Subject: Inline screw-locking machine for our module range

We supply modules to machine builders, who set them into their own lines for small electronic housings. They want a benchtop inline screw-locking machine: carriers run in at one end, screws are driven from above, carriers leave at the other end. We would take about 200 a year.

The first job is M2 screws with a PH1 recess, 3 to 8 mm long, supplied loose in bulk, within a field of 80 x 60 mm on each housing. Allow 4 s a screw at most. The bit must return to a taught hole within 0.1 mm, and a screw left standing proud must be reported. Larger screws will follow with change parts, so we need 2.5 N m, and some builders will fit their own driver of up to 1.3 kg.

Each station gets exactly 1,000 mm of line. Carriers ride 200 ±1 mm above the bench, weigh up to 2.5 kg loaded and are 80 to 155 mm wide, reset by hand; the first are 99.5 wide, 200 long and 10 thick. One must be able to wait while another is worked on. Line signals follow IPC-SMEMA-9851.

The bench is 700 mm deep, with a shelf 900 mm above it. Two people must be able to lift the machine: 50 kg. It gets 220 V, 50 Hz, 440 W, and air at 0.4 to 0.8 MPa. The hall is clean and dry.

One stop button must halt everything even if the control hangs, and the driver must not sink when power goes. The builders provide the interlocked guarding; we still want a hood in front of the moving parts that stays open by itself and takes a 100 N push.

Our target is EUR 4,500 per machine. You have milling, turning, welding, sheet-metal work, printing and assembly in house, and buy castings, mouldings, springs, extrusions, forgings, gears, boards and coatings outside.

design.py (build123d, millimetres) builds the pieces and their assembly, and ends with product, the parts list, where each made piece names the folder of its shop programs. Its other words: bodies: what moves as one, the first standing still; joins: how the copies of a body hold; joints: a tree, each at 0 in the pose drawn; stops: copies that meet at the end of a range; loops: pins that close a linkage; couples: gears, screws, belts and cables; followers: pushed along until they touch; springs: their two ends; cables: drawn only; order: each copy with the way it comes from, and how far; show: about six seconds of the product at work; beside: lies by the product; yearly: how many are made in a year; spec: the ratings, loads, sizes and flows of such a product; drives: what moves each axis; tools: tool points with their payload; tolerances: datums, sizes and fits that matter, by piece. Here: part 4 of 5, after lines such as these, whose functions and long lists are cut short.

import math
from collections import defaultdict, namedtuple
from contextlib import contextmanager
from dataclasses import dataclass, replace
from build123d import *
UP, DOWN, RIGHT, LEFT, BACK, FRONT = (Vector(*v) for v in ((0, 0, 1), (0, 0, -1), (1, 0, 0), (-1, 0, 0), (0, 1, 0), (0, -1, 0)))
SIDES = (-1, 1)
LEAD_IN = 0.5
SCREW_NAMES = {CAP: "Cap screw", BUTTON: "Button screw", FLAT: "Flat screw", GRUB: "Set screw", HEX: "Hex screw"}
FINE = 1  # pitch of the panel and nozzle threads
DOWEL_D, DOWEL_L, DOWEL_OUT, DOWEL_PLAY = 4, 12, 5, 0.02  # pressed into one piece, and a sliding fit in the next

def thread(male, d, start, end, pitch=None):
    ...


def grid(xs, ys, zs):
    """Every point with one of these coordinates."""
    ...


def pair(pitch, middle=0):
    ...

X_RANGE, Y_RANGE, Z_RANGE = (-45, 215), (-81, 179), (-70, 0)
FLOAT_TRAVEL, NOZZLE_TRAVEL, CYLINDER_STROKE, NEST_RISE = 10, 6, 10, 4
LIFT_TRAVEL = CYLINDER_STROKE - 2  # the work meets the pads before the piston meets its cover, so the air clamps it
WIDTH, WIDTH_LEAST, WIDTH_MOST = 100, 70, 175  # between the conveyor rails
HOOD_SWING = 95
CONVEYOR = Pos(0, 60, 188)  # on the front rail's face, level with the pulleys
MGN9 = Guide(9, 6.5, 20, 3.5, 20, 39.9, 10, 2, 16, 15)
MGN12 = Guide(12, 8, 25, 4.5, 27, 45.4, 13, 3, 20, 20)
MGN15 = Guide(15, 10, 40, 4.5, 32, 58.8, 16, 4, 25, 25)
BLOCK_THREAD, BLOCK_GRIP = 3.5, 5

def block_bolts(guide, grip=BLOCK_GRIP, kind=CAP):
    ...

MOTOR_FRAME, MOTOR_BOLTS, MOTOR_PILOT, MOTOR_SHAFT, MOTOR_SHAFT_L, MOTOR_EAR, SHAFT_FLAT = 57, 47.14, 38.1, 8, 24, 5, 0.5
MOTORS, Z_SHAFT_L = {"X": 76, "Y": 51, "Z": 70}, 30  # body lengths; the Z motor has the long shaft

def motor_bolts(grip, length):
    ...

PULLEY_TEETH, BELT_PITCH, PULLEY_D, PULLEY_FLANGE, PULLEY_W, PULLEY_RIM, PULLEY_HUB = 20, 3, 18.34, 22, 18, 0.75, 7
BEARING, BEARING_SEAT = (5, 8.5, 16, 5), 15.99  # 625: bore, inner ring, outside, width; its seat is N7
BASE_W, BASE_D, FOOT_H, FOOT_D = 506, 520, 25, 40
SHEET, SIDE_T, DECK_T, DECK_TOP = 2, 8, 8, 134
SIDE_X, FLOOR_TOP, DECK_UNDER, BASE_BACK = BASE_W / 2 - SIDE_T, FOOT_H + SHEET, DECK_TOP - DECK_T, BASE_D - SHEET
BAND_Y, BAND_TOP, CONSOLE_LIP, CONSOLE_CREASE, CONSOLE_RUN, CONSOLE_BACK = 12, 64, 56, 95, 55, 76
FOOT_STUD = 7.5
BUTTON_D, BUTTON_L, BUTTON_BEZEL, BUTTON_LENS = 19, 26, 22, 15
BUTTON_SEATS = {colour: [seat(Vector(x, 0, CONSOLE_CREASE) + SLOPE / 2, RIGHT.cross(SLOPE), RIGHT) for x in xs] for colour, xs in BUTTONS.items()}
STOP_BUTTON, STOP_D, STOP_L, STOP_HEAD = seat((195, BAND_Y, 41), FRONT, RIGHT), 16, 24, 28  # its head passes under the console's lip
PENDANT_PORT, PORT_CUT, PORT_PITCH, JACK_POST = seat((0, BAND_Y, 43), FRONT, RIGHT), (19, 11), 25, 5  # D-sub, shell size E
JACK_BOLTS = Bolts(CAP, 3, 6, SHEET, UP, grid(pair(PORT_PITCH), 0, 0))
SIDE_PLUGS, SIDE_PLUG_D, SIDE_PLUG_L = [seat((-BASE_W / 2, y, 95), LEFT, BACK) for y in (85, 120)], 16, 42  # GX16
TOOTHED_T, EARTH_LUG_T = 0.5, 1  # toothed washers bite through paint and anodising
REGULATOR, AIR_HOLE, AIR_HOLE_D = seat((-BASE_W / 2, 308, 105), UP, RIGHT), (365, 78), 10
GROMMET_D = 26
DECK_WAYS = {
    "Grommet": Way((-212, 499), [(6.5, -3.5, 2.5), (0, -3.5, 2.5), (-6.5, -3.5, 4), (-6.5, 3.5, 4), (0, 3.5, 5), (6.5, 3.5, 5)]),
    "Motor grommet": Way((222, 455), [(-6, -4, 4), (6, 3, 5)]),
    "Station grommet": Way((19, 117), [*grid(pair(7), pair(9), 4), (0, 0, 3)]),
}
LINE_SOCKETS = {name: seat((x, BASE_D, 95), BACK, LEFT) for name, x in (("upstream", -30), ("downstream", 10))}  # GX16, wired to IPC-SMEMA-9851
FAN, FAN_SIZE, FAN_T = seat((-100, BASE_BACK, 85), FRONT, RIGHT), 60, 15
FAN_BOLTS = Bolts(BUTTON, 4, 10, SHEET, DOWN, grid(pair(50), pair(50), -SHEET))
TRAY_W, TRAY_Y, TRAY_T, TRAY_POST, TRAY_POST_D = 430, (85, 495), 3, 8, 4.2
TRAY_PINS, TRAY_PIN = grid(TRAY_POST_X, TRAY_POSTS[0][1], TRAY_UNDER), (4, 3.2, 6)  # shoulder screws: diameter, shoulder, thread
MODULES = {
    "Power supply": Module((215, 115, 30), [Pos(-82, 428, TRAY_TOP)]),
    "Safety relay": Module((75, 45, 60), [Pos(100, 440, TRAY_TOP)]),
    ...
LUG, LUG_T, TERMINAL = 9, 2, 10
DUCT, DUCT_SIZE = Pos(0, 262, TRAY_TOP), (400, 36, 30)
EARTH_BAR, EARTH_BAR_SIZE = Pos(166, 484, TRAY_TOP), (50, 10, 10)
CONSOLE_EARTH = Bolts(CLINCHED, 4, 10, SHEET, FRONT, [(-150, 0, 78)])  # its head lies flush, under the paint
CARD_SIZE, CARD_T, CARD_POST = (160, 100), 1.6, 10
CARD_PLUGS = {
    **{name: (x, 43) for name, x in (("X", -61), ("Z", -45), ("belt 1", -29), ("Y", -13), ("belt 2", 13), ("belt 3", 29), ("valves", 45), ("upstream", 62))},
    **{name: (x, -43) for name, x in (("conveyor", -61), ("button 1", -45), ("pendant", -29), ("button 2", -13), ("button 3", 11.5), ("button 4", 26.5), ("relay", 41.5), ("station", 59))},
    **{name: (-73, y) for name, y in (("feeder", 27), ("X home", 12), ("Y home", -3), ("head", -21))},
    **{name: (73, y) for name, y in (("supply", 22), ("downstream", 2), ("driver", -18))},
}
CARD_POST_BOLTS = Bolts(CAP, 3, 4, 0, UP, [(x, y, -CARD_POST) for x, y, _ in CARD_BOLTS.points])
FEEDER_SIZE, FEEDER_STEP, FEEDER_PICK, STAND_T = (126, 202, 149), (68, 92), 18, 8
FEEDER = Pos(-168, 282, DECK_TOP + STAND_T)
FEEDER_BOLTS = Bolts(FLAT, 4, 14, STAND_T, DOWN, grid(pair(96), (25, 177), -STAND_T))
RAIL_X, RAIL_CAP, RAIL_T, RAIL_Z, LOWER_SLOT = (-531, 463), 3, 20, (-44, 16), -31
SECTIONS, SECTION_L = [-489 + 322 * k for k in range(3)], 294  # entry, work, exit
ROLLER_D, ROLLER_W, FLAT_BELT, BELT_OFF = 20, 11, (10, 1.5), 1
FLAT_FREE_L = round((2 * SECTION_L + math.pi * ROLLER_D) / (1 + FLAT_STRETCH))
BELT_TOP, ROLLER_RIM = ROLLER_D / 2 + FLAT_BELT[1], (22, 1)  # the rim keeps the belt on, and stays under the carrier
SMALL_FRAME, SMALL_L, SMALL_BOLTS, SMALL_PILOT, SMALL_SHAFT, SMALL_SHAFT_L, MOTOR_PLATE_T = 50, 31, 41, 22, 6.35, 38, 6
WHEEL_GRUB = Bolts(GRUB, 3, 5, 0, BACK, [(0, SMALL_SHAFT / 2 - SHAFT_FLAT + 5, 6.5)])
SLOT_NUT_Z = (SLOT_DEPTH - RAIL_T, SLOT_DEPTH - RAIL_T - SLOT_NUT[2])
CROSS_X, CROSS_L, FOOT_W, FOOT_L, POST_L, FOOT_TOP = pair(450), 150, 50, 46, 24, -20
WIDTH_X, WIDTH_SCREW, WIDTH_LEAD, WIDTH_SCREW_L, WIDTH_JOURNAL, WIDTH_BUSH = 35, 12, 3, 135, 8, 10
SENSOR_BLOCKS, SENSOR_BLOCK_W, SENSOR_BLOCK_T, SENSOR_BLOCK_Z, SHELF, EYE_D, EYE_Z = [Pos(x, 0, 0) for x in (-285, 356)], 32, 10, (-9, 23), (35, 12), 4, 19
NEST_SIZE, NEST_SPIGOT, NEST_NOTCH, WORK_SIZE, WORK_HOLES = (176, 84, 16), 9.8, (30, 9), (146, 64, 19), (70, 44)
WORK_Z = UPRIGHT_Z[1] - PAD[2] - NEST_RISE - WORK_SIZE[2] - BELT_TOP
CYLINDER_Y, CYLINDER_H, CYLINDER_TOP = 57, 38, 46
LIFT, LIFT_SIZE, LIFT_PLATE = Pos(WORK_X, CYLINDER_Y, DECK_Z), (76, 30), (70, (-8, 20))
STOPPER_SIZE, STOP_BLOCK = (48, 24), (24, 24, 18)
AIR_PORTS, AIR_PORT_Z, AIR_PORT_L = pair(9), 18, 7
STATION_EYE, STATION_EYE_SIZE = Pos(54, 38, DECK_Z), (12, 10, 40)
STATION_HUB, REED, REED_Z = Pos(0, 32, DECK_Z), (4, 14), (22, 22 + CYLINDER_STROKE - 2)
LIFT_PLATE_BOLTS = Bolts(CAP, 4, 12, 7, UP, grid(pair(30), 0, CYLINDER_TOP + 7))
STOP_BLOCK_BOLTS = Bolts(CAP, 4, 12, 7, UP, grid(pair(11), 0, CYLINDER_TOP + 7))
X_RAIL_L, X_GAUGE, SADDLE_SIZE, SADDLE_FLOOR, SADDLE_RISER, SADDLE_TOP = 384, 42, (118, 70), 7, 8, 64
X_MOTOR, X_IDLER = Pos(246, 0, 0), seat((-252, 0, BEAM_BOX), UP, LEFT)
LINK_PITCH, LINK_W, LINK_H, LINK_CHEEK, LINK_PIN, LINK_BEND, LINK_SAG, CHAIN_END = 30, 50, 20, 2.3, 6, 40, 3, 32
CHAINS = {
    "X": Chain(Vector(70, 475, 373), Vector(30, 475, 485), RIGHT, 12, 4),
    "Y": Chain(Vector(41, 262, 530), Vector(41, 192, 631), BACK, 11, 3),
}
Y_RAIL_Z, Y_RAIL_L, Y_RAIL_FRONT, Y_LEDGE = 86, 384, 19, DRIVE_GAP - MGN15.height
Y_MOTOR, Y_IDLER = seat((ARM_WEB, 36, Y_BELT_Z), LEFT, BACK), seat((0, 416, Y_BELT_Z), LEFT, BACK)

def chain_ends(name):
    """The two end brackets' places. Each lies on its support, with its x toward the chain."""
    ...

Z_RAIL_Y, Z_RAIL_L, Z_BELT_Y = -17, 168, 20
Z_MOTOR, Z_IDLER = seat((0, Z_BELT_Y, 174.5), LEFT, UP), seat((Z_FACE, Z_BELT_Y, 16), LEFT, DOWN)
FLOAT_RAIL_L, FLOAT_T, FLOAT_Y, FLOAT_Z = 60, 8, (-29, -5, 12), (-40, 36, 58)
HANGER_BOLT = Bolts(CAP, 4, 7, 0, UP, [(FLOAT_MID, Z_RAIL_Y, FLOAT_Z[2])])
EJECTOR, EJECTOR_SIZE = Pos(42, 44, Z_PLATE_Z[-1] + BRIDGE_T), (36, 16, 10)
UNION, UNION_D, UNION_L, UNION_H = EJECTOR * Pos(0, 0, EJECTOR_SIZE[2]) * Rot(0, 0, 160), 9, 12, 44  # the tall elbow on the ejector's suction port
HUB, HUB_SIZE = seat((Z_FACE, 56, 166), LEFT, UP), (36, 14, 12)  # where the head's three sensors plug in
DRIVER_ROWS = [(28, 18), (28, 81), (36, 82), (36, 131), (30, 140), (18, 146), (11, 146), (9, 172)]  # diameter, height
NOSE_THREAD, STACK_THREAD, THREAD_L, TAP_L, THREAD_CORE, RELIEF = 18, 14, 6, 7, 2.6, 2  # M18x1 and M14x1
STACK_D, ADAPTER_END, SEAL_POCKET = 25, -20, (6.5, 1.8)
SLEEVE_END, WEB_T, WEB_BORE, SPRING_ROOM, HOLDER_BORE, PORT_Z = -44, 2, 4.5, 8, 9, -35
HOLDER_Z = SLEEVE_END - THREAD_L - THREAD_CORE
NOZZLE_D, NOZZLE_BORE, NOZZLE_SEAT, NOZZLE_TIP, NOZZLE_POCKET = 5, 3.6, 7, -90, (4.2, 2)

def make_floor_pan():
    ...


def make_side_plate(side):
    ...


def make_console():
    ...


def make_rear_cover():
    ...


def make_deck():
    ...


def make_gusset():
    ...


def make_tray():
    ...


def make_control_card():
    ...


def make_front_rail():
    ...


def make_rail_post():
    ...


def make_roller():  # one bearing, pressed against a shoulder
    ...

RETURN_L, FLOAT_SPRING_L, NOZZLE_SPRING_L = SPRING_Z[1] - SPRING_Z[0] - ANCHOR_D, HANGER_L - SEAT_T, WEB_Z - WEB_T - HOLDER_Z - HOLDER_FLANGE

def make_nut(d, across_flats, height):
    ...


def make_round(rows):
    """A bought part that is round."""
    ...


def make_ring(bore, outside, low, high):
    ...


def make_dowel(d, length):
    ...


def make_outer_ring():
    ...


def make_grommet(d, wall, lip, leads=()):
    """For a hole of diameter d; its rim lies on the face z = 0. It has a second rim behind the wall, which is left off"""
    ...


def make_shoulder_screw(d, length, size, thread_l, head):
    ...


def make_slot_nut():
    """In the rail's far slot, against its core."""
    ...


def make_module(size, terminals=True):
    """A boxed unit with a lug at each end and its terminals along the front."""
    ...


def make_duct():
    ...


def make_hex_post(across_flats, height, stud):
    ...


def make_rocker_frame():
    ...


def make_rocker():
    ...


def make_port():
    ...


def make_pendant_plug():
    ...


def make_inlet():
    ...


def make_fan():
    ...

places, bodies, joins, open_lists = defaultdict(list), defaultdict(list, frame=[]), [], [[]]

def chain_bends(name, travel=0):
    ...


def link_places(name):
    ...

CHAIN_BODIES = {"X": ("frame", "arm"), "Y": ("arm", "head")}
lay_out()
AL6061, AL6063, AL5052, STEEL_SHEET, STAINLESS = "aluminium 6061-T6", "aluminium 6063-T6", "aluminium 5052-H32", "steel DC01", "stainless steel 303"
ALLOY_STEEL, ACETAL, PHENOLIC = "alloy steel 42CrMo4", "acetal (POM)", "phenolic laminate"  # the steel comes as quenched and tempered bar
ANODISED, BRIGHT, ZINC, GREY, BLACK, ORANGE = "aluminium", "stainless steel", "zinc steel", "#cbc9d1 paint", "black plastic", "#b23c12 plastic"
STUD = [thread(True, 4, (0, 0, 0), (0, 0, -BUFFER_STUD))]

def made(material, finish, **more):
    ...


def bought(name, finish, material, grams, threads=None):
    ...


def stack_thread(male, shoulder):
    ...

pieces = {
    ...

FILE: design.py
    "Gusset": made(AL6061, ANODISED),
    "Right side plate": made(AL6061, ANODISED),
    "Tray": made(AL5052, ANODISED),
    "Control card": made("FR4", "green plastic"),
    "Deck": made(AL6061, ANODISED),
    "Console": made(AL5052, GREY),
    "Rear cover": made(AL5052, GREY),
    "Rail post": made(AL6061, ANODISED),
    "Front rail": made(AL6063, ANODISED),
    "Roller": made(AL6061, ANODISED),
    "Roller spacer": made(STAINLESS, BRIGHT),
    "Belt bed": made(ACETAL, "white plastic"),
    "Rail cap": made(ACETAL, BLACK),
    "Entry guide": made(AL6061, ANODISED),
    "Motor plate": made(AL6061, "black paint"),
    "Front pulley": made(AL6061, ANODISED),
    "Drive shaft": made(STAINLESS, BRIGHT),
    "Rail foot": made(AL6061, ANODISED),
    "Lift plate": made(AL6061, ANODISED),
    "Stop block": made(ACETAL, "white plastic"),
    "Rear rail": made(AL6063, ANODISED),
    "Sliding pulley": made(AL6061, ANODISED),
    "Screw block": made(AL6061, ANODISED),
    "Sensor block": made(PHENOLIC, ORANGE),
    "Fence": made(AL6061, ANODISED),
    "Carrier": made(PHENOLIC, ORANGE),
    "Nest": made(PHENOLIC, ORANGE),
    "Upright": made(AL6061, ANODISED),
    "Hold-down plate": made(AL6061, ANODISED),
    "Pad": made(PHENOLIC, ORANGE),
    "Feeder stand": made(AL6061, ANODISED),
    "Left column": made(AL6061, ANODISED),
    "Right column": made(AL6061, ANODISED),
    "Beam": made(AL6063, ANODISED),
    "Pulley shaft": made(STAINLESS, BRIGHT),
    "Long spacer": made(STAINLESS, BRIGHT),
    "Tensioner": made("mild steel S235", ZINC),
    "Saddle": made(AL6061, ANODISED),
    "Belt clamp": made(AL6061, ANODISED),
    "Bearing plate": made(AL6061, ANODISED),
    "Beam cover": made(AL5052, GREY),
    "X chain tray": made(STEEL_SHEET, "black paint"),
    "Arm base": made(AL6061, ANODISED),
    "Stanchion": made(AL6061, ANODISED),
    "Chain post": made(AL6061, ANODISED),
    "Y chain tray": made(AL5052, GREY),
    "Y arm": made(AL6063, ANODISED),
    "Short spacer": made(STAINLESS, BRIGHT),
    "Nip guard": made(AL5052, ANODISED),
    "Front arm cap": made(AL5052, GREY),
    "Rear arm cap": made(AL5052, GREY),
    "Z plate": made(AL6061, ANODISED),
    "Z slide": made(AL6061, ANODISED),
    "Spring seat": made(AL6061, ANODISED),
    "Return spring": made("spring steel", "steel"),
    "Float plate": made(AL6061, ANODISED),
    "Driver clamp": made(AL6061, ANODISED),
    "Float spring": made("spring steel", "steel"),
    "Chain bridge": made(AL5052, ANODISED),
    "Z floor": made(AL5052, ANODISED),
    "Z cover": made(AL5052, "#cfcde6 paint"),
    "Adapter": made(AL6061, ANODISED, threads=[thread(False, NOSE_THREAD, (0, 0, 0), (0, 0, -TAP_L), FINE), stack_thread(True, ADAPTER_END)]),
    "Bit bush": made("phosphor bronze", "bronze"),
    "Vacuum sleeve": made(AL6061, ANODISED, threads=[stack_thread(False, ADAPTER_END), stack_thread(True, SLEEVE_END)]),
    "Nozzle spring": made("spring steel", "steel"),
    "Nozzle nut": made(AL6061, ANODISED, threads=[stack_thread(False, SLEEVE_END)]),
    "Nozzle bush": made("phosphor bronze", "bronze"),
    "Nozzle holder": made(STAINLESS, BRIGHT),
    "Nozzle": made(STAINLESS, BRIGHT),
    "Left stop rod": made(ALLOY_STEEL, ZINC),
    "Right stop rod": made(ALLOY_STEEL, ZINC),
    "Pivot post": made(ALLOY_STEEL, ZINC),
    "Hood": made(AL5052, "#c5c6bf paint"),
    "Friction washer": made(PHENOLIC, "#b9b5a8 plastic"),
    "Pivot": made(ALLOY_STEEL, ZINC),
    "Tray post": {"bought": "STANDOFF M3x8"},
    "Tray pin": bought("shoulder screw 4 x 3.2, M3", BRIGHT, "stainless steel 304", 1, [thread(True, 3, (0, 0, 0), (0, 0, -TRAY_PIN[2]))]),
    "Dowel": {"bought": "ISO2338 4x12"},
    "Earth stud": {"bought": "STUD M4x10", "finish": GREY},
    "Foot": bought("rubber machine foot 40 x 25 with M6 stud", "black rubber", "rubber", 45, [thread(True, 6, (0, 0, 0), (0, 0, FOOT_STUD))]),
    "Nut M6": {"bought": "ISO4032 M6"},
    "Rocker frame": bought("rocker switch KCD4, two poles, 250 V 16 A, lit", BLACK, "PA6", 12),
    "Rocker": bought("rocker switch KCD4, two poles, 250 V 16 A, lit", "#e8281a plastic", "PC", 3),
    "Stop button": bought("emergency stop button 16 mm, two break contacts, 24 V 3 A", BLACK, "PA6", 18, [thread(True, STOP_D, (0, 0, 0), (0, 0, -10), FINE)]),
    "Stop mushroom": bought("emergency stop button 16 mm, two break contacts, 24 V 3 A", "#d8101c plastic", "PC", 7),
    "Stop button nut": bought("panel nut M16x1", BRIGHT, "brass", 4, [thread(False, STOP_D, (0, 0, 0), (0, 0, 4), FINE)]),
    "Pendant socket": bought("D-sub socket, 9 pins", BRIGHT, "steel", 8, JACK_BOLTS.threads(5)),
    "Jack post": bought("D-sub jack post M3", BRIGHT, "brass", 1, [thread(True, 3, (0, 0, 0), (0, 0, -JACK_BOLTS.length)), thread(False, 3, (0, 0, JACK_POST), (0, 0, 0.7))]),
    "Pendant plug": bought("D-sub plug, 9 pins, with hood", BLACK, "ABS", 18),
    "Toothed washer": bought("toothed lock washer DIN 6797, 4.3", ZINC, "spring steel", 0.1),
    "Earth lug": bought("ring terminal M4 for the earth lead", "brass", "brass", 0.4),
    "Nut M4": {"bought": "ISO4032 M4"},

    "Side plug": bought("round connector GX16, 8 pins, socket with plug, 5 A", "chrome", "zinc", 28, [thread(True, SIDE_PLUG_D, (0, 0, 0), (0, 0, -SIDE_T - 4), FINE)]),
    "Air grommet": bought("cable grommet 10", "black rubber", "rubber", 0.5),
    "Power supply": bought("switching power supply 230 V to 24 V 350 W, 14.6 A, overload-proof, with mounting feet", "aluminium", "aluminium", 760),
    "Safety relay": bought("safety relay, two channels, manual reset, 24 V, three contacts of 6 A 250 V, with mounting feet", "yellow plastic", "PA6", 220),
    "Contactor": bought("miniature contactor, coil 24 V 3 W, 20 A at 24 V DC, with mirror contact", "grey plastic", "PA6", 200),
    "Fuse block": bought("fuse block with two feeds and six blade fuses: 3 x 5 A, 7.5 A, 3 A, 1 A", BLACK, "PA6", 60),
    "Axis drive": bought("stepper drive 24 V 4.2 A, 6,400 steps", BLACK, "aluminium", 230),
    "Belt drive": bought("stepper drive 24 V 2.2 A", BLACK, "aluminium", 90),
    "Valve island": bought("manifold with a 3/2 dump valve and three 5/2 solenoid valves, 24 V 1 W each", "#d9d9d4 plastic", "aluminium", 330),
    "Wire duct": bought("slotted wire duct 36 x 30", "grey plastic", "PVC", 70),
    "Earth bar": bought("earth terminal bar, five ways", "brass", "brass", 36),
    "Card post": bought("hexagon standoff M3 x 10, male and female", "brass", "brass", 2, [thread(True, 3, (0, 0, 0), (0, 0, -CARD_POST_BOLTS.length)), thread(False, 3, (0, 0, CARD_POST), (0, 0, CARD_POST - 6))]),
    **{name: bought(f"membrane grommet 26, pierced for {len(way.leads)} leads", "black rubber", "rubber", 3) for name, way in DECK_WAYS.items()},
    "Green button": bought("lit push button 19 mm, green, 24 V", BRIGHT, "stainless steel 304", 16, [thread(True, BUTTON_D, (0, 0, 0), (0, 0, -12), FINE)]),
    "Green lens": bought("lit push button 19 mm, green, 24 V", "#19d98a plastic", "PC", 1),
    "Button nut": bought("panel nut M19x1", BRIGHT, "brass", 4, [thread(False, BUTTON_D, (0, 0, 0), (0, 0, 3), FINE)]),
    "Red button": bought("lit push button 19 mm, red, 24 V", BRIGHT, "stainless steel 304", 16, [thread(True, BUTTON_D, (0, 0, 0), (0, 0, -12), FINE)]),
    "Red lens": bought("lit push button 19 mm, red, 24 V", "#9c1016 plastic", "PC", 1),
    "Amber button": bought("lit push button 19 mm, amber, two make contacts, 24 V", BRIGHT, "stainless steel 304", 16, [thread(True, BUTTON_D, (0, 0, 0), (0, 0, -12), FINE)]),
    "Amber lens": bought("lit push button 19 mm, amber, two make contacts, 24 V", "#e39a14 plastic", "PC", 1),
    "Fan": bought("fan 60 x 15, 24 V 2 W", BLACK, "PBT-GF30", 35, FAN_BOLTS.threads(FAN_T)),
    "Mains inlet": bought("IEC C14 inlet with 4 A fuse and filter, 250 V", BLACK, "PA6", 60),
    "Nut M3": {"bought": "ISO4032 M3"},
    "Line socket": bought("round connector GX16, 4 pins, socket", "chrome", "zinc", 12, [thread(True, SIDE_PLUG_D, (0, 0, 0), (0, 0, -12), FINE)]),
    "Line socket nut": bought("connector nut M16x1", "chrome", "zinc", 3, [thread(False, SIDE_PLUG_D, (0, 0, 0), (0, 0, 4), FINE)]),
    "Station sensor": bought("convergent light sensor, 40 mm, 24 V, with mounting feet", BLACK, "PBT-GF30", 12),
    "Station hub": bought("sensor distribution box, five ports, 24 V", BLACK, "PA6", 12),
    "Slot nut": bought("T-slot nut M5", ZINC, "steel", 2, [thread(False, 5, *grid(0, 0, SLOT_NUT_Z))]),
    "Bearing outer ring": {"bought": "BEARING 625"},
    "Bearing inner ring": {"bought": "BEARING 625"},
    "Belt motor": bought("stepper motor 50 x 31, 24 V 1.5 A, 0.3 N m, double shaft", "black paint", "steel", 310),
    "Belt motor rotor": bought("stepper motor 50 x 31, 24 V 1.5 A, 0.3 N m, double shaft", BRIGHT, "steel", 20),
    "Handwheel": bought("fluted handwheel 30 with skirt, brass bush 6.35 with M3 thread", "#0fa046 plastic", "ABS", 9, [thread(False, 3, (0, 12, WHEEL_GRUB.points[0][2]), (0, SMALL_SHAFT / 2, WHEEL_GRUB.points[0][2]))]),
    "Handwheel skirt": bought("fluted handwheel 30 with skirt, brass bush 6.35 with M3 thread", "white plastic", "ABS", 4),
    "Flat belt": bought(f"endless elastic antistatic flat belt {FLAT_BELT[0]} x {FLAT_BELT[1]} x {FLAT_FREE_L}", "#8d9088 rubber", "rubber", 12),
    "Cross rail": bought(f"linear guide MGN12H, rail {CROSS_L} long", BRIGHT, "steel", 98),
    "Cross block": bought(f"linear guide MGN12H, rail {CROSS_L} long", BRIGHT, "steel", 54, block_bolts(MGN12).threads(BLOCK_THREAD)),
    "Lift cylinder": bought("guided air cylinder, bore 20, stroke 10, with two reed switches and two meter-out throttles", ANODISED, "aluminium", 190),
    "Lift rod": bought("guided air cylinder, bore 20, stroke 10, with two reed switches and two meter-out throttles", BRIGHT, "steel", 47, LIFT_PLATE_BOLTS.threads(7)),
    "Lift switch": bought("guided air cylinder, bore 20, stroke 10, with two reed switches and two meter-out throttles", BLACK, "PA6", 1),
    "Stop cylinder": bought("guided air cylinder, bore 12, stroke 10, with two reed switches and two meter-out throttles", ANODISED, "aluminium", 95),
    "Stop rod": bought("guided air cylinder, bore 12, stroke 10, with two reed switches and two meter-out throttles", BRIGHT, "steel", 23, STOP_BLOCK_BOLTS.threads(7)),
    "Stop switch": bought("guided air cylinder, bore 12, stroke 10, with two reed switches and two meter-out throttles", BLACK, "PA6", 1),
    "Locating dowel": {"bought": "ISO2338 5x12"},
    "Pulley bush": bought("flanged plain bush 14 x 16 x 21, dry-running polymer for aluminium shafts", "#e6dfae plastic", "POM", 1.6),
    "Circlip": bought("circlip DIN 471, 14 x 1", "blackened steel", "spring steel", 1),
    "Width nut": bought("lead screw Tr12x3 with flanged nut, end machined", "brass", "brass", 45),
    "Width screw": bought("lead screw Tr12x3 with flanged nut, end machined", BRIGHT, "steel", 105),
    "Slot washer": bought("thick washer DIN 7349, 5.3", ZINC, "steel", 2.4),
    "Screw bush": bought("plain bush 8 x 10 x 15, sintered bronze", "bronze", "sintered bronze", 3),
    "Small circlip": bought("circlip DIN 471, 8 x 0.8", "blackened steel", "spring steel", 0.2),
    "Carrier sensor": bought("diffuse light sensor M4, 24 V", BRIGHT, "stainless steel 304", 4, [thread(True, EYE_D, (0, 0, 0), (0, 0, -SHELF[0] + 1))]),
    "Spring plunger": bought("smooth spring plunger 4 x 9 with ball, to press in", BRIGHT, "stainless steel 304", 0.6),
    "Work": {**bought("the customer's housing", BLACK, "ABS", 80), "prop": True},
    "Washer M5": {"bought": "ISO7089 M5"},
    "Feeder": bought("turntable screw feeder, 200 ml, 24 V 10 W", "#e2b4ae paint", "steel", 2100, FEEDER_BOLTS.threads(9)),
    "Feeder lid": bought("turntable screw feeder, 200 ml, 24 V 10 W", "dark grey plastic", "PC", 30),
    "Feeder table": bought("turntable screw feeder, 200 ml, 24 V 10 W", BRIGHT, "steel", 130),
    "Feeder case": bought("turntable screw feeder, 200 ml, 24 V 10 W", "#6a6462 paint", "steel", 340),
    "Driver controller": bought("screwdriver controller 230 V to 30 V 90 W", "black paint", "steel", 1300),
    "Controller dial": bought("screwdriver controller 230 V to 30 V 90 W", "#8a3a1a plastic", "ABS", 2),
    "Controller knob": bought("screwdriver controller 230 V to 30 V 90 W", "aluminium", "aluminium", 6),
    "Regulator": bought("air filter regulator 0.8 MPa on its bracket, inlet 8, outlet 6", "#8e8f8a paint", "aluminium", 260),
    "Motor plug": bought("motor connector, four poles, 5 A, socket with plug", "dark grey plastic", "PA6", 20),
    "X rail": bought(f"linear guide MGN12H, rail {X_RAIL_L} long", BRIGHT, "steel", 250),
    "X block": bought(f"linear guide MGN12H, rail {X_RAIL_L} long", BRIGHT, "steel", 54, block_bolts(MGN12).threads(BLOCK_THREAD)),
    "Buffer": bought("stop pin 10 x 12: rubber sleeve on a steel core with foot and M4 stud", "black rubber", "rubber", 5, STUD),
    "Light barrier": bought("fork light barrier 5 mm, 24 V", BLACK, "PBT-GF30", 3),
    "X motor": bought(f"stepper motor 57 x {MOTORS['X']}, 24 V 3 A, 1.9 N m, flange tapped M4", "black paint", "steel", 1015, motor_bolts(0, 0).threads(MOTOR_EAR)),
    "X rotor": bought(f"stepper motor 57 x {MOTORS['X']}, 24 V 3 A, 1.9 N m, flange tapped M4", BRIGHT, "steel", 35),
    "Pulley": bought("timing pulley HTD 3M, 20 teeth, bore 8", "aluminium", "aluminium", 12, [thread(False, 4, (0, 8, -PULLEY_HUB / 2), (0, MOTOR_SHAFT / 2, -PULLEY_HUB / 2))]),
    "Idler": bought("toothed idler HTD 3M, 20 teeth, on two ball bearings, bore 5", "aluminium", "aluminium", 11),
    "Idler core": bought("toothed idler HTD 3M, 20 teeth, on two ball bearings, bore 5", BRIGHT, "steel", 4),
    "X belt": bought("open timing belt HTD 3M, 15 wide, steel cords, cut to length for X", "black rubber", "rubber", 40),
    "Chain socket end": bought("cable chain socket end, 15 x 40, R50", BLACK, "PA6", 9),
    "Lead grommet": bought("cable grommet 5.5", "black rubber", "rubber", 0.1),
    "Y rail": bought(f"linear guide MGN15H, rail {Y_RAIL_L} long", BRIGHT, "steel", 410),
    "Y block": bought(f"linear guide MGN15H, rail {Y_RAIL_L} long", BRIGHT, "steel", 92, block_bolts(MGN15).threads(BLOCK_THREAD)),
    "Y motor": bought(f"stepper motor 57 x {MOTORS['Y']}, 24 V 3 A, 1.0 N m, flange tapped M4", "black paint", "steel", 615, motor_bolts(0, 0).threads(MOTOR_EAR)),
    "Y rotor": bought(f"stepper motor 57 x {MOTORS['Y']}, 24 V 3 A, 1.0 N m, flange tapped M4", BRIGHT, "steel", 35),
    "Rail pin": {"bought": "ISO2338 4x10"},
    "Y belt": bought("open timing belt HTD 3M, 15 wide, steel cords, cut to length for Y", "black rubber", "rubber", 31),
    "Z motor": bought(f"stepper motor 57 x {MOTORS['Z']}, 24 V 3 A, 1.3 N m, flange tapped M4, shaft {Z_SHAFT_L} long", "black paint", "steel", 865, motor_bolts(0, 0).threads(MOTOR_EAR)),
    "Z rotor": bought(f"stepper motor 57 x {MOTORS['Z']}, 24 V 3 A, 1.3 N m, flange tapped M4, shaft {Z_SHAFT_L} long", BRIGHT, "steel", 35),
    "Z rail": bought(f"linear guide MGN12H, rail {Z_RAIL_L} long", BRIGHT, "steel", 110),
    "Z block": bought(f"linear guide MGN12H, rail {Z_RAIL_L} long", BRIGHT, "steel", 54, block_bolts(MGN12).threads(BLOCK_THREAD)),
    "Float rail": bought(f"linear guide MGN9H, rail {FLOAT_RAIL_L} long", BRIGHT, "steel", 23),
    "Float block": bought(f"linear guide MGN9H, rail {FLOAT_RAIL_L} long", BRIGHT, "steel", 26, block_bolts(MGN9).threads(BLOCK_THREAD)),
    "Z belt": bought("open timing belt HTD 3M, 15 wide, steel cords, cut to length for Z", "black rubber", "rubber", 14),
    "Long anchor": bought("spring anchor 6 x 44, M4", ZINC, "steel", 9, STUD),
    "Short anchor": bought("spring anchor 6 x 16, M4", ZINC, "steel", 3, STUD),
    "Hanger screw": bought("shoulder screw 5 x 40, M4", "blackened steel", "steel", 9, [thread(True, 4, (0, 0, 0), (0, 0, -HANGER_BOLT.length))]),
    "Ejector": bought("vacuum ejector with vacuum switch, 24 V", "#b9bbbd plastic", "PBT-GF30", 25, [thread(False, 5, (0, 0, EJECTOR_SIZE[2]), (0, 0, EJECTOR_SIZE[2] - 5))]),
    "Tube union": bought("extended push-in elbow M5 for 4 mm tube", "#2f5fd6 plastic", "PBT-GF30", 5, [thread(True, 5, (0, 0, 0), (0, 0, -3.5))]),
    "Sensor hub": bought("sensor distribution box, three ports, 24 V", BLACK, "PA6", 10),
    "Driver": bought("inline clutch screwdriver, brushless motor with planetary gearbox, 30 V 55 W, 2.94 N m", "#2e1216 plastic", "PA6-GF30", 480),
    "Driver nose": bought("inline clutch screwdriver, brushless motor with planetary gearbox, 30 V 55 W, 2.94 N m", BRIGHT, "steel", 50, [thread(True, NOSE_THREAD, (0, 0, 0), (0, 0, 0.6 - THREAD_L), FINE)]),
    "Spindle": bought("inline clutch screwdriver, brushless motor with planetary gearbox, 30 V 55 W, 2.94 N m", BRIGHT, "steel", 20),
    "Bit seal": {"bought": "ORING 3.8x1.5"},
    "Elbow": bought("push-in elbow M5 for 4 mm tube", BRIGHT, "brass", 4, [thread(True, 5, (0, 0, 0), (0, 0, -3.5))]),
    "Bit": bought("screwdriver bit PH1, 4 x 80, ground shank", "steel", "tool steel", 6),
    "Chain pin end": bought("cable chain pin end, 15 x 40, R50", BLACK, "PA6", 9),
    "Chain link": bought("cable chain link, 15 x 40, R50", BLACK, "PA6", 9),
    "Post dowel": {"bought": "ISO2338 3x10"},
    "Hood catch": bought("captive thumb screw M5 for 2 mm sheet, sprung back, reach 9", BRIGHT, "stainless steel 304", 12),
    "Disc springs": bought("two disc springs DIN 2093, 20 x 10.2 x 1.25, in series, 3.5 high when free", "steel", "spring steel", 4.6),
    "Washer M10": {"bought": "ISO7089 M10"},
    "Pendant": bought("teach pendant, 5 V 2 W", "#34353b plastic", "ABS", 420),
    "Pendant display": bought("teach pendant, 5 V 2 W", "#a3a6f2 plastic", "PC", 40),
    "Pendant keypad": bought("teach pendant, 5 V 2 W", "#85848c plastic", "PET", 15),
}
for name, piece in pieces.items():
    if "bought" not in piece:
        piece["folder"] = name.lower().replace(" ", "_").replace("-", "_")
pieces |= {name: {"bought": f"{kind} {name.split()[-1]}", "finish": BRIGHT} for kind, word in SCREW_NAMES.items() for name in places if name.startswith(word)}


# ================================================================ joints and drives
def spot(piece, number=1, at=(0, 0, 0)):
    """A point of one copy, in the product's frame."""
    return [round(v, 3) for v in (places[piece][number - 1] * Pos(at)).position]


def joint(name, kind, on, moves, at, axis, span=None, **more):
    return {"name": name, "type": kind, "on": on, "moves": moves, "at": at, "axis": list(axis), **({"range": list(span)} if span else {}), **more}


AXES = {"X": ("frame", "arm", RIGHT, X_RANGE, DOWN), "Y": ("arm", "head", BACK, Y_RANGE, RIGHT), "Z": ("head", "slide", UP, Z_RANGE, LEFT)}
CENTRES = {"X": X_MOTOR.position.X - X_IDLER.position.X, "Y": Y_IDLER.position.Y - Y_MOTOR.position.Y, "Z": Z_MOTOR.position.Z - Z_IDLER.position.Z}
THRUST = {"X": (60, 190), "Y": (40, 100), "Z": (50, 130)}  # N at 500 mm/s and at rest: the motor's torque over the pulley's 9.55 mm
joints, couples, drives, loops = [], [], [], []

for k, (axis, (on, moves, way, span, turn)) in enumerate(AXES.items(), 1):
    joints += [joint(axis, "slide", on, moves, spot(f"{axis} block"), way, span),
               joint(f"{axis} motor", "hinge", on, f"{axis} rotor", spot("Pulley", k), turn),
               joint(f"{axis} idler", "hinge", on, f"{axis} idler", spot("Idler", k), turn)]
    couples += [{"follows": f"{axis} motor", "drive": axis, "ratio": 360 / (PULLEY_TEETH * BELT_PITCH), "between": [f"Pulley-{k}", f"Belt clamp-{k}"], "belt": f"{axis} belt-1"},
                {"follows": f"{axis} idler", "drive": f"{axis} motor", "between": [f"Idler-{k}", f"Pulley-{k}"], "belt": f"{axis} belt-1"}]
    drives.append({"joint": axis, "by": [f"{axis} motor-1", f"{axis} rotor-1"], "rated": THRUST[axis][0], "peak": THRUST[axis][1], "speed": 500})

joints += [
    joint("float", "slide", "slide", "float", spot("Float block"), UP, (0, FLOAT_TRAVEL)),
    joint("spindle", "hinge", "float", "spindle", spot("Spindle"), DOWN),
    joint("nozzle", "slide", "float", "nozzle", spot("Nozzle", at=(0, 0, HOLDER_Z)), UP, (0, NOZZLE_TRAVEL)),
    joint("hood", "hinge", "frame", "hood", spot("Hood"), RIGHT, (0, HOOD_SWING), holds_by=["Friction washer-1", "Hood-1"]),
    joint("width", "slide", "frame", "rear rail", spot("Cross block"), BACK, (WIDTH_LEAST - WIDTH, WIDTH_MOST - WIDTH)),
    joint("width screw", "hinge", "frame", "width screw", spot("Width screw"), FRONT),
    joint("lift", "slide", "frame", "lift", spot("Lift rod", at=(0, 0, CYLINDER_H)), UP, (0, LIFT_TRAVEL)),
    joint("stop", "slide", "frame", "stop", spot("Stop rod", at=(0, 0, CYLINDER_H)), UP, (0, CYLINDER_STROKE)),
    joint("carrier", "slide", "frame", "carrier", spot("Carrier"), RIGHT, (-390, 620), loose=True),  # the belts carry it by friction, on to the next machine
    joint("nest", "slide", "carrier", "nest", spot("Nest"), UP, (0, NEST_RISE)),
]
couples.append({"follows": "width screw", "drive": "width", "ratio": 360 / WIDTH_LEAD, "between": ["Width screw-1", "Width nut-1"], "unit": True})
drives += [
    {"joint": "spindle", "by": ["Driver nose-1", "Spindle-1"], "rated": 2.94, "peak": 2.94, "speed": 6000},  # the clutch's highest setting, and the speed running free
    {"joint": "lift", "by": ["Lift cylinder-1", "Lift rod-1"], "rated": 125, "peak": 250, "speed": 100},  # at 0.4 and 0.8 MPa
    {"joint": "stop", "by": ["Stop cylinder-1", "Stop rod-1"], "rated": 45, "peak": 90, "speed": 100},
]

BELTS = ("entry belt", "work belt", "exit belt")
for k, belt in enumerate(BELTS, 1):
    joints += [joint(belt, "hinge", "frame", f"belt drive {k}", spot("Front pulley", k), BACK),
               joint(f"sliding pulley {k}", "hinge", "rear rail", f"sliding pulley {k}", spot("Sliding pulley", k), BACK),
               joint(f"front roller {k}", "hinge", "frame", f"front roller {k}", spot("Roller", k), BACK),
               joint(f"rear roller {k}", "hinge", "rear rail", f"rear roller {k}", spot("Roller", k + 3), BACK)]
    couples += [{"follows": f"sliding pulley {k}", "drive": belt, "ratio": 1, "between": [f"Sliding pulley-{k}", f"Drive shaft-{k}"]},
                {"follows": f"front roller {k}", "drive": belt, "between": [f"Roller-{k}", f"Front pulley-{k}"], "belt": f"Flat belt-{k}"},
                {"follows": f"rear roller {k}", "drive": f"sliding pulley {k}", "between": [f"Roller-{k + 3}", f"Sliding pulley-{k}"], "belt": f"Flat belt-{k + 3}"}]
    drives.append({"joint": belt, "by": [f"Belt motor-{k}", f"Belt motor rotor-{k}"], "rated": 0.2, "peak": 0.3, "speed": 1100})

for name, (fixed, moving) in CHAIN_BODIES.items():
    axis, last = CHAINS[name].way.cross(UP), fixed
    for k, (place, bend) in enumerate(zip(link_places(name), chain_bends(name)), 1):
        joints.append(joint(f"{name} link {k}", "hinge", last, f"{name} link {k}", list(place.position), axis, (round(-bend - LINK_SAG * (k > 1), 1), round(LINK_BEND - bend, 1)), limp=True))
        last = f"{name} link {k}"
    loops.append({"between": [last, moving], "at": list(CHAINS[name].moving), "axis": list(axis)})

springs = [
    {"copy": "Return spring-1", "from": ["head", spot("Return spring", at=(0, 0, RETURN_L))], "to": ["slide", spot("Return spring")]},
    {"copy": "Float spring-1", "from": ["float", spot("Float spring")], "to": ["slide", spot("Float spring", at=(0, 0, FLOAT_SPRING_L))]},
    {"copy": "Nozzle spring-1", "from": ["nozzle", spot("Nozzle spring")], "to": ["float", spot("Nozzle spring", at=(0, 0, NOZZLE_SPRING_L))]},
]
stops = [
    {"joint": "float", "at": 0, "between": ["Hanger screw-1", "Spring seat-1"]},
    {"joint": "float", "at": FLOAT_TRAVEL, "between": ["Float block-1", "Spring seat-1"]},
    {"joint": "nozzle", "at": 0, "between": ["Nozzle holder-1", "Nozzle bush-1"]},
    {"joint": "nozzle", "at": NOZZLE_TRAVEL, "between": ["Nozzle holder-1", "Vacuum sleeve-1"]},
    {"joint": "hood", "at": 0, "between": ["Hood-1", "Right stop rod-1"]},
    {"joint": "hood", "at": HOOD_SWING, "between": ["Hood-1", "Right stop rod-2"]},
    {"joint": "width", "at": WIDTH_LEAST - WIDTH, "between": ["Rail foot-1", "Rail post-1"]},
    {"joint": "width", "at": WIDTH_MOST - WIDTH, "between": ["Width nut-1", "Screw block-1"]},
]


def traverse(start, end):
    count = math.ceil(max(abs(b - a) for a, b in zip(start, end)) / 25)
    moves = []
    for k in range(1, count + 1):
        move = {axis: round(a + (b - a) * k / count, 2) for axis, a, b in zip("XY", start, end)}
        for name, chain in CHAINS.items():
            bends = zip(chain_bends(name)[:-1], chain_bends(name, move[name]))
            move |= {f"{name} link {n}": round(b - a, 2) for n, (a, b) in enumerate(bends, 1) if n != chain.solved}
        moves.append({"move": move, "seconds": 0.06, "steady": True})
    return moves


def work_cycle():
    tip = Vector(spot("Nozzle", at=(0, 0, NOZZLE_TIP)))
    pick = Vector(spot("Feeder", at=(0, FEEDER_PICK, FEEDER_STEP[1] + 3.5))) - tip
    holes = [Vector(spot("Work", at=(s * WORK_HOLES[0] / 2, s * WORK_HOLES[1] / 2, WORK_Z + WORK_SIZE[2] + NEST_RISE + 0.5))) - tip for s in SIDES]
    show, here = [{"move": {"stop": CYLINDER_STROKE, "lift": LIFT_TRAVEL}, "seconds": 0.4}], (0, 0)
    for k, hole in enumerate(holes, 1):
        show += traverse(here, (pick.X, pick.Y))
        show += [{"move": {"Z": round(pick.Z, 1)}, "seconds": 0.25}, {"move": {"Z": 0}, "seconds": 0.25}]
        show += traverse((pick.X, pick.Y), here := (hole.X, hole.Y))
        show += [{"move": {"Z": round(hole.Z + 8, 1)}, "seconds": 0.2}, {"move": {"Z": round(hole.Z - 3, 1), "nozzle": 3, "spindle": 1440 * k}, "seconds": 0.5},
                 {"move": {"Z": 0, "nozzle": 0}, "seconds": 0.25}]
    passed = 322
    turn = round(math.degrees(passed / BELT_TOP))
    return show + [{"move": {"stop": 0, "lift": 0}, "seconds": 0.3}, {"move": {"carrier": passed, **{belt: turn for belt in BELTS}}, "seconds": 1.6}]


# ================================================================ cables and tubes
# Rails: 220 V from the fused inlet (4 A) through the rocker to the power supply, and through the safety relay's second contact (6 A) to the driver's controller;
#   earth on the tray's own stud, and from a bar on the bare tray to floor pan, console, rear cover, deck and controller;
#   24 V 14.6 A from the power supply to the fuse block: fan (1 A) and card (3 A), which feeds the safety relay;
#   24 V 14.6 A through two contactors in series (20 A) to the fuse block: each axis drive (5 A) and the belt drives (7.5 A);
#   safe 24 V from the card through the relay's third contact (6 A) back to the card: all four valves, the feeder and the driver's start;
#   30 V 3 A from the controller to the driver; 5 V 1 A from the card's converter to the drives' step inputs and the pendant, and 3.3 V from that to its chip.
# X, Y and Z motors (3 A): axis drives 3, 1 and 2 (4.2 A); X by the motor plug, Y by the X chain, Z by both chains.
# Belt motors (1.5 A): belt drives 1 to 3 (2.2 A), by the side plugs. Driver: its controller, by both chains; the card starts it and reads its clutch.
# Stop button: both channels of the safety relay, whose first contact holds the contactors' coils. It cuts all nine drives and the feeder without the card's help:
#   the six steppers, the driver's mains, the feeder, and the valves, whose dump valve then vents both cylinders. The amber button resets it, through the contactors' mirror contacts.
# Card inputs: X home, Y home (X chain), Z home, float and vacuum (hub, both chains), entry and exit sensors (side plug 2), station sensor and four reed switches
#   (station hub), feeder, clutch, safe 24 V, four buttons, and "board available" and "machine ready" from the line sockets. The station sensor halts the work belt.
# Card outputs: step, direction and enable for six drives, each through a transistor; four lamps; valves for lift, stop and ejector; the driver's start;
#   "machine ready" and "board available" to the line sockets. There are no brakes and no encoders.
LEAD_BEND = 3.6  # radius over diameter
MAINS, EARTH, SUPPLY, MOTOR_LEAD, DRIVER_LEAD = (5, "black rubber"), (2.5, "#8fb81e plastic"), (4, "red plastic"), (5, "black rubber"), (6, "black rubber")
FEED, MULTICORE, SIGNAL, SENSOR_LEAD, THIN_LEAD = (6, "red plastic"), (4, "black rubber"), (3, "grey plastic"), (2.5, "black rubber"), (2, "black rubber")
AIR_MAIN, AIR_TUBE, VACUUM_TUBE = (6, "#2f7fd6 plastic"), (4, "#2f7fd6 plastic"), (4, "clear")
cables = []


def lay(kind, *way):
    """way: corners, which are rounded; places, which are passed along their x; and names of the bodies that carry what follows."""
    body, marks, through = "frame", [], []
    for item in way:
        if isinstance(item, str):
            body = item
        else:
            marks.append((body, item.position, Plane(item).x_dir) if isinstance(item, Location) else (body, Vector(item), None))
    legs = [(b[1] - a[1]).normalized() for a, b in zip(marks, marks[1:])]
    for (body, point, heading), before, after in zip(marks, legs[:1] + legs, legs + legs[-1:]):
        cut = LEAD_BEND * kind[0] * (after - before).length / (after + before).length
        ends = [(point, heading)] if heading else [(point, after)] if cut < 0.5 else [(point - before * cut, before), (point + after * cut, after)]
        through += [[body, [round(v, 2) for v in p], [round(v, 4) for v in w]] for p, w in ends]
    cables.append({"d": kind[0], "finish": kind[1], "through": through})


def terminal(module, number, along):
    _, w, h = MODULES[module].size
    return spot(module, number, (along, (TERMINAL - w) / 2, h - 6))


def card_plug(name):
    return spot("Control card", at=(*CARD_PLUGS[name], CARD_T))


def rise(start, z, *corners):
    """Straight up to a height, and on at that height."""
    return [start, *((x, y, z) for x, y in (start[:2], *corners))]


def span(start, z, end, *corners):
    return [*rise(start, z, *corners, end[:2]), end]


def chained(name, lane):
    (fixed, moving), ends = CHAIN_BODIES[name], chain_ends(name)
    links = [item for k, place in enumerate(link_places(name), 1) for item in (f"{name} link {k}", place * Pos(LINK_PITCH / 2, lane, 0))]
    return [fixed, ends[0] * Pos(-CHAIN_END / 2, lane, 0), *links, moving, ends[1] * Pos(-CHAIN_END / 2, lane, 0) * Rot(0, 0, 180)]


def deck_way(name, lead):
    (x, y), (dx, dy, _) = DECK_WAYS[name].at, DECK_WAYS[name].leads[lead]
    return x + dx, y + dy


def wire_power():
    supply, relay = (lambda along, name=name: terminal(name, 1, along) for name in ("Power supply", "Safety relay"))
    fan, live, card, z_drive, y_drive, belts, x_drive, switched = (terminal("Fuse block", 1, 7 * k - 25) for k in range(8))
    lay(MAINS, (166, 475, 80), (166, 425, 80), (237, 425, 80), (237, 62, 38), (-177, 62, 38), (-177, 36, 43))
    lay(MAINS, *rise(supply(-90), 90, (-236, 375)), (-236, 62, 47), (-189, 62, 47), (-189, 36, 47))
    lay(MAINS, (-183, 36, 38), (-183, 76, 33), (228, 76, 38), (228, 445, 60), (180, 445, 110), *rise(relay(18), 110)[::-1])
    lay(MAINS, *rise(relay(7), DECK_TOP))
    lay(EARTH, (154, 475, 72), (154, 450, 72), (185, 450, 39), (185, 465.5, 39))
    lay(EARTH, *rise(supply(90), 80, (41, 375)), (41, 464.7, 39), (165, 464.7, 39), (180.5, 469, 39))
    bar = [spot("Earth bar", at=(10 * k, 0, EARTH_BAR_SIZE[2])) for k in range(-2, 3)]
    lay(EARTH, *rise(bar[0], 56, (140, 499), (-228, 499)), (-228, 3.5, 78), (-154.5, 3.5, 78))
    lay(EARTH, *rise(bar[1], 56, (156, 507)), (156, 507, 28.8), (221.5, 507, 28.8))
    lay(EARTH, *rise(bar[2], 56, (166, 516.2), (210.5, 516.2)))
    lay(EARTH, *span(bar[3], 108, (176, 458, DECK_TOP)))
    lay(EARTH, *rise(bar[4], 124.2, (201.5, 497)))
    lay(FEED, *span(supply(68), 109, terminal("Contactor", 1, -12)))
    lay(FEED, *span(terminal("Contactor", 1, 12), 109, terminal("Contactor", 2, -12)))
    lay(FEED, *span(terminal("Contactor", 2, 12), 118, switched))
    lay(FEED, *span(live, 82, supply(80), (28, 472)))
    lay(SENSOR_LEAD, *rise(fan, 72, (FAN.position.X, 472)), (FAN.position.X, BASE_BACK - FAN_T, FAN.position.Z))
    lay(SUPPLY, *span(card, 90, card_plug("supply"), (44, 472)))
    lay(SUPPLY, *span(z_drive, 103, terminal("Axis drive", 2, 10), (48, 472)))
    lay(SUPPLY, *span(y_drive, 109, terminal("Axis drive", 1, 10), (40, 472)))
    lay(SUPPLY, *span(x_drive, 99, terminal("Axis drive", 3, 10), (100, 418), (118, 374)))
    lay(SUPPLY, *rise(belts, 99, (94.5, 418), (110, 374)), *rise(terminal("Belt drive", 3, 8), 92, (122, 292))[::-1])
    for k in (3, 2):
        lay(SUPPLY, *span(terminal("Belt drive", k, -4), 70, terminal("Belt drive", k - 1, 8)))
    for k, along in ((1, -28), (2, -20)):
        lay(SIGNAL, *span(relay(along), 104, terminal("Contactor", k, 0)))
    lay(SIGNAL, *rise(relay(29), 102, (209, 400)), (209, 100, 84), (195, 80, 46), (195, BAND_Y + STOP_L, 45))
    lay(SIGNAL, *span(relay(-12), 121, card_plug("relay")))


def wire_card():
    driven = {name: terminal("Axis drive", k, -22) for k, name in enumerate("YZX", 1)} | {f"belt {k}": terminal("Belt drive", k, 24) for k in (1, 2, 3)}
    for k, (name, end) in enumerate((*driven.items(), ("valves", terminal("Valve island", 1, 30)))):
        start, lane = card_plug(name), DUCT.position.Y + 5.5 - 3.3 * k
        lay(SIGNAL, *rise(start, 86, (start[0], lane)), (start[0], lane, 46), (end[0], lane, 46), *rise(end, 86, (end[0], lane))[::-1])
    for k, place in enumerate(sum(BUTTON_SEATS.values(), []), 1):
        start, corner = card_plug(f"button {k}"), (place * Pos(0, 0, -BUTTON_L - 22 - 5 * k)).position
        lay(SIGNAL, *rise(start, corner.Z, (start[0], corner.Y)), corner, (place * Pos(0, 0, -BUTTON_L)).position)
    lay(SIGNAL, *rise(card_plug("pendant"), 80, (-147, 98)), (0, 98, 53), (0, 55, 51), (0, 19, 44))
    lay(SIGNAL, *span(card_plug("feeder"), 119, (-191, 400, FEEDER.position.Z)))
    for name, place in LINE_SOCKETS.items():
        x, y, z = (place * Pos(0, 0, -12)).position
        lay(SIGNAL, *rise(card_plug(name), 115, (x, y - 38)), (x, y - 18, z), (x, y, z))
    (x, y), (motor_x, motor_y) = (deck_way("Motor grommet", k) for k in (0, 1))
    lay(MULTICORE, *rise(card_plug("driver"), 100, (60, 275), (x, 275), (x, y)), (x, y, 170), (x, 410, 194), (199, 410, 194))
    lay(MOTOR_LEAD, *rise(terminal("Axis drive", 3, 34), 107, (motor_x, 292), (motor_x, motor_y)), (motor_x, motor_y, 236), (236, 382, 236))
    lay(MULTICORE, (226, 378, 298), (226, 378, 275), (222, 370, 258), (222, 370, 244))


def pipe_air():
    (y, z), (way_x, way_y) = AIR_HOLE, DECK_WAYS["Station grommet"].at
    outlet = spot("Regulator", at=(-41, 32, 37))
    lay(AIR_MAIN, outlet, (outlet[0], y, outlet[2]), (outlet[0], y, z), (188, y, z), (188, 233, z))
    for name, size, side, height in (("Lift", LIFT_SIZE, -1, 56), ("Stop", STOPPER_SIZE, 1, 66)):
        for offset in AIR_PORTS:
            port, x = spot(f"{name} cylinder", at=(size[0] / 2 + AIR_PORT_L, offset, AIR_PORT_Z)), way_x + 3.5 * side
            valve = 177 - (port[1] - way_y)
            lay(AIR_TUBE, (valve, 143, height), (valve, port[1], height), (x, port[1], height), (x, port[1], port[2]), port)


def wire_station():
    def hub(x, y=-2):
        return spot("Station hub", at=(x, y, HUB_SIZE[2]))

    for name, ports in (("Lift", (-15, -9)), ("Stop", (15, 9))):
        for k, port in enumerate(ports, 1):
            start = spot(f"{name} switch", k, (0, -REED[0], 0))
            lay(THIN_LEAD, start, (start[0], hub(port)[1], start[2]), *rise(hub(port), start[2])[::-1])
    start = spot("Station sensor", at=(-STATION_EYE_SIZE[0] / 2, -2, 26))
    lay(THIN_LEAD, start, *rise(hub(9, 4), start[2])[::-1])
    way = deck_way("Station grommet", -1)
    lay(SIGNAL, *rise(hub(0, 4), 172, way), *rise(card_plug("station"), 112, (0, way[1]), way)[::-1])


def wire_conveyor():
    (slot_y, inner_y), slot_z, low = pair(13.6, CONVEYOR.position.Y + RAIL_T / 2), CONVEYOR.position.Z + LOWER_SLOT, 140
    lay(MULTICORE, *rise(terminal("Belt drive", 1, -22), 95, (28, 88), (-241, 88)))
    lay(MULTICORE, *rise(terminal("Belt drive", 2, -22), 95, (88, 82), (-241, 82)))
    lay(MULTICORE, *rise(terminal("Belt drive", 3, -22), 106, (147, 138), (-190, 138)), (-215, 120, 98), (-241, 120, 98))
    lay(SIGNAL, *rise(card_plug("conveyor"), 92, (-210, 120), (-241, 120)))

    def loop(plug, side, up, k):
        """Out of a side plug, down, round and up again; k counts the leads from the front."""
        x, y, z = spot("Side plug", plug, (side, -up, SIDE_PLUG_L))
        return [(x, y, z), (x - 10, y, z), (x - 52, 56 + 8 * k, 56 + 2 * k), (x - 84, 38 + 7 * k, 90)]

    def to_motor(x, side):
        return [(x - 30 * side, 40, low), (x, 40, low), (x, 40, CONVEYOR.position.Z - SMALL_FRAME / 2)]

    lay(MOTOR_LEAD, *loop(1, -2.6, 0, 1), (-255, 40, 152), *to_motor(SECTIONS[1], 1))
    lay(MOTOR_LEAD, *loop(1, 2.6, 0, 2), (-262, 48, 143), (-225, 50, low), (-190, 76, low), (SECTIONS[2] - 70, 76, low), *to_motor(SECTIONS[2], 1))
    lay(MOTOR_LEAD, *loop(2, 0, -2.6, 3), (-322, 84, 122), (-335, 90, slot_z), (-370, inner_y, slot_z), (-420, inner_y, slot_z), (-450, 92, slot_z),
        (-480, 96, low), (SECTIONS[0], 76, low), *to_motor(SECTIONS[0], 0)[1:])
    near, far = (spot("Carrier sensor", k, (0, 0, 2.4)) for k in (1, 2))
    lay(SENSOR_LEAD, *loop(2, -2, 2.6, 4)[:2], (-318, 104, 108), (-305, 44, 135), (near[0], 12, 165), (near[0], 12, near[2]), near)
    lay((SENSOR_LEAD[0], SIGNAL[1]), *loop(2, 2, 2.6, 4)[:2], (-324, 106, 112), (-321, 42, 138), (-310, 50, slot_z), (-290, slot_y + 1, slot_z), (-265, slot_y + 1, slot_z), (-245, slot_y + 1, slot_z + 4),
        (far[0] - 90, slot_y + 1, slot_z + 4), (far[0] - 65, slot_y + 1, slot_z), (far[0] - 40, slot_y + 1, slot_z), (far[0], 12, slot_z), (far[0], 12, far[2]), far)


def wire_gantry():
    chain_y, chain_z = CHAINS["X"].fixed.Y, CHAINS["X"].fixed.Z
    arm_z, way_z = CHAINS["X"].moving.Z, CHAINS["Y"].fixed.Z

    def to_deck(start, z, lead, *corners):
        x, y = deck_way("Grommet", lead)
        return [*rise(start, z, *corners, (x, max(start[1] + 60, corners[-1][1] if corners else 0)), (x, y)), (x, y, 285)]

    def to_arm(climb, lane, x):
        """Up behind the left column, through the X chain and in at the arm's back."""
        left, y = climb[-1][0] - 48, chain_y + lane
        return [*climb, (left, y, 330), (left, y, chain_z), *chained("X", lane), (x, y, arm_z), (x, 420, arm_z)]

    def to_head(x, y, lane):
        """Out at the arm's side and through the Y chain."""
        return [(x, 270, way_z), (x, y, way_z), (CHAINS["Y"].fixed.X - lane, y, way_z), *chained("Y", lane)]

    lay(SENSOR_LEAD, *to_deck(card_plug("X home"), 113, 0), (-205, 480, 345), (-205, 430, 350), (-205, 390, 350), (-205, 390, 398), (-169, 394, 398))
    lay(SENSOR_LEAD, *to_arm(to_deck(card_plug("Y home"), 109, 1), -10.5, -7.5), (-20, 300, 470), (-26, 117, 470), (-52, 117, 470), (-50, 100, 475))
    lay(MOTOR_LEAD, *to_arm(to_deck(terminal("Axis drive", 1, 34), 97, 4, (-98, 335)), 15.5, -32.5), (-20, 200, arm_z), (-20, 89.5, arm_z))
    lay(AIR_TUBE, *to_arm(to_deck(spot("Valve island", at=(20, 8, 45)), 105, 2, (176, 240), (-170, 240)), -6, -11.5), *to_head(-11.5, 208, 11),
        (30, 140, 631), (-12, 140, 627), (-12, 166, 626))
    lay(MULTICORE, *to_arm(to_deck(card_plug("head"), 97, 3), -1.5, -16), *to_head(-16, 202, 5),
        (36, 132, 630), (-45, 132, 628), (-92, 168, 626), (-92, 212, 626), (-80, 212, 588), (-80, 193, 588))
    lay(MOTOR_LEAD, *to_arm(to_deck(terminal("Axis drive", 2, 34), 97, 5, (34, 355)), 3.5, -21), *to_head(-21, 195, -2), (43, 140, 630), (43, 140, 590), (5, 140, 590))
    # The driver's lead and the vacuum tube arch free over the head; the slack for Z's travel lies in a bow behind the Z cover
    lay(DRIVER_LEAD, (199, 410, 224), (221, 410, 224), (221, 503, 224), (-190, 503, 224), (-190, chain_y + 9.5, chain_z), *chained("X", 9.5),
        (-26.5, chain_y + 9.5, arm_z), (-26.5, 420, arm_z), *to_head(-26.5, 187, -10),
        (51, 128, 632), (5, 134, 652), (-25, 154, 677), (-68, 172, 640), (-82, 212, 639), (-132, 212, 638), (-138, 160, 634),
        "float", (-154, 130, 615), spot("Driver", at=(0, 0, DRIVER_ROWS[-1][1])))
    lay(VACUUM_TUBE, "head", spot("Tube union", at=(4, 0, UNION_H)), spot("Tube union", at=(20, 0, UNION_H)), (-66, 196, 650), (-80, 232, 649), (-118, 232, 648), (-136, 126, 645),
        "float", (-154, 109, 605), (-154, 108.5, 385), (-154, 112.5, 365), spot("Elbow", at=(0, 10, 7.5)))
    lay(SENSOR_LEAD, "head", (-82, 181, 597), (-82, 181, 627), (-41, 180, 627))
    lay(SENSOR_LEAD, "head", (-75.5, 179, 565), (-75.5, 138.4, 565))
    coil = [(-112.25 + 7.25 * x, 154.25 + 7.25 * y, 578 - 7 * k) for k, (x, y) in enumerate([(1, -1), (-1, -1), (-1, 1), (1, 1)] * 3)]  # it stretches with Z
    lay(THIN_LEAD, "head", (-85, 186, 578), (-105, 186, 578), *coil[:6], "slide", *coil[6:], (-105, 147, 492), (-105, 145, 467), (-106, 138, 456), (-106, 138, 448))


wire_power()
wire_card()
pipe_air()
wire_station()
wire_conveyor()
wire_gantry()
lay(MOTOR_LEAD, spot("Pendant plug", at=(0, 0, 40)), (0, -52, 43), (0, -75, 3), (0, -130, 3), (388, -130, 3), spot("Pendant", at=(0, -55, 13.5)), spot("Pendant", at=(0, -24, 13.5)))


def copies(piece, shape):
    return [place * shape for place in places[piece]]


if __name__ == "__main__":
    button = make_round([(0, -BUTTON_L), (BUTTON_D - 2, -BUTTON_L), (BUTTON_D - 2, -12), (BUTTON_D, -12), (BUTTON_D, 0), (BUTTON_BEZEL, 0), (BUTTON_BEZEL, 2, 1), (BUTTON_LENS, 2), (BUTTON_LENS, 0), (0, 0)])
    lens = make_round([(0, 0), (BUTTON_LENS, 0), (BUTTON_LENS, 3, LEAD_IN), (0, 3)])
    assembly = Compound(children=[
        *copies("Floor pan", make_floor_pan()),  # Floor pan
        *copies("Tray post", make_ring(3, TRAY_POST_D, 0, TRAY_POST)),  # Tray post

        *copies("Tray pin", make_shoulder_screw(*TRAY_PIN[:2], 3, TRAY_PIN[2], 7)),  # Tray pin
        *copies("Foot", make_round([(0, -FOOT_H), (FOOT_D - 3, -FOOT_H, 2), (FOOT_D, -14), (FOOT_D, -4, 2), (16, -4), (16, 0), (6, 0), (6, FOOT_STUD, LEAD_IN), (0, FOOT_STUD)])),  # Foot
        *copies("Nut M6", make_nut(6, 10, 5.2)),  # Nut M6
        *copies("Rocker frame", make_rocker_frame()),  # Rocker frame
        *copies("Rocker", make_rocker()),  # Rocker
        *copies("Stop button", make_round([(0, -STOP_L), (STOP_D - 1, -STOP_L), (STOP_D - 1, -10), (STOP_D, -10), (STOP_D, 0), (20, 0), (20, 8), (14, 8), (14, 15), (0, 15)])),  # Stop button
        *copies("Stop mushroom", make_round([(0, 15), (STOP_HEAD, 15, 1), (STOP_HEAD, 24), (STOP_HEAD - 6, 28), (10, 30), (0, 30)])),  # Stop mushroom
        *copies("Stop button nut", make_nut(STOP_D, 19, 4)),  # Stop button nut
        *copies("Pendant socket", make_port()),  # Pendant socket
        *copies("Jack post", make_hex_post(5, JACK_POST, JACK_BOLTS.length)),  # Jack post
        *copies("Pendant plug", make_pendant_plug()),  # Pendant plug
        *copies("Toothed washer", make_ring(4.3, 8, 0, TOOTHED_T)),  # Toothed washer
        *copies("Earth lug", make_ring(4.3, 9, 0, EARTH_LUG_T)),  # Earth lug
        *copies("Nut M4", make_nut(4, 7, 3.2)),  # Nut M4
        *copies("Left side plate", make_side_plate(-1)),  # Left side plate
        *copies("Gusset", make_gusset()),  # Gusset
        *copies("Right side plate", make_side_plate(1)),  # Right side plate
        *copies("Side plug", make_round([(0, -SIDE_T - 4), (SIDE_PLUG_D, -SIDE_T - 4, LEAD_IN), (SIDE_PLUG_D, 0), (19, 0), (19, 3), (16, 3), (16, 8), (19, 8), (19, 18), (15, 18), (15, 36), (11, SIDE_PLUG_L), (0, SIDE_PLUG_L)])),  # Side plug
        *copies("Air grommet", make_grommet(AIR_HOLE_D, SIDE_T, 1.5)),  # Air grommet
        *copies("Tray", make_tray()),  # Tray
        *copies("Power supply", make_module(MODULES["Power supply"].size)),  # Power supply
        *copies("Safety relay", make_module(MODULES["Safety relay"].size)),  # Safety relay
        *copies("Contactor", make_module(MODULES["Contactor"].size)),  # Contactor
        *copies("Fuse block", make_module(MODULES["Fuse block"].size)),  # Fuse block
        *copies("Axis drive", make_module(MODULES["Axis drive"].size)),  # Axis drive
        *copies("Belt drive", make_module(MODULES["Belt drive"].size)),  # Belt drive
        *copies("Valve island", make_module(MODULES["Valve island"].size)),  # Valve island
        *copies("Wire duct", make_duct()),  # Wire duct
        *copies("Earth bar", make_module(EARTH_BAR_SIZE, False)),  # Earth bar
        *copies("Card post", make_hex_post(5.5, CARD_POST, CARD_POST_BOLTS.length)),  # Card post
        *copies("Control card", make_control_card()),  # Control card
        *copies("Deck", make_deck()),  # Deck
        *copies("Dowel", make_dowel(DOWEL_D, DOWEL_L)),  # Dowel
        *copies("Grommet", make_grommet(GROMMET_D, DECK_T, 2, DECK_WAYS["Grommet"].leads)),  # Grommet
        *copies("Motor grommet", make_grommet(GROMMET_D, DECK_T, 2, DECK_WAYS["Motor grommet"].leads)),  # Motor grommet
        *copies("Station grommet", make_grommet(GROMMET_D, DECK_T, 2, DECK_WAYS["Station grommet"].leads)),  # Station grommet
        *copies("Console", make_console()),  # Console
        *copies("Earth stud", make_round([(0, 0), (CONSOLE_EARTH.size, 0), (CONSOLE_EARTH.size, CONSOLE_EARTH.length), (0, CONSOLE_EARTH.length)])),  # Earth stud
        *copies("Green button", button),  # Green button
        *copies("Green lens", lens),  # Green lens
        *copies("Button nut", make_nut(BUTTON_D, 22, 3)),  # Button nut
        *copies("Red button", button),  # Red button
        *copies("Red lens", lens),  # Red lens
        *copies("Amber button", button),  # Amber button
        *copies("Amber lens", lens),  # Amber lens
        *copies("Rear cover", make_rear_cover()),  # Rear cover
        *copies("Fan", make_fan()),  # Fan
        *copies("Mains inlet", make_inlet()),  # Mains inlet
        *copies("Nut M3", make_nut(3, 5.5, 2.4)),  # Nut M3
        *copies("Line socket", make_round([(0, -12), (SIDE_PLUG_D, -12, LEAD_IN), (SIDE_PLUG_D, 0), (19, 0), (19, 2), (16, 2), (16, 8), (13, 8), (13, 1), (0, 1)])),  # Line socket
        *copies("Line socket nut", make_nut(SIDE_PLUG_D, 19, 4)),  # Line socket nut
        *copies("Station sensor", make_module(STATION_EYE_SIZE, False)),  # Station sensor
        *copies("Station hub", make_module(HUB_SIZE, False)),  # Station hub
        *copies("Rail post", make_rail_post()),  # Rail post
        *copies("Front rail", make_front_rail()),  # Front rail
        *copies("Slot nut", make_slot_nut()),  # Slot nut
        *copies("Roller", make_roller()),  # Roller
        *copies("Bearing outer ring", make_outer_ring()),  # Bearing outer ring
        *copies("Bearing inner ring", make_ring(*BEARING[:2], 0, BEARING[3])),  # Bearing inner ring
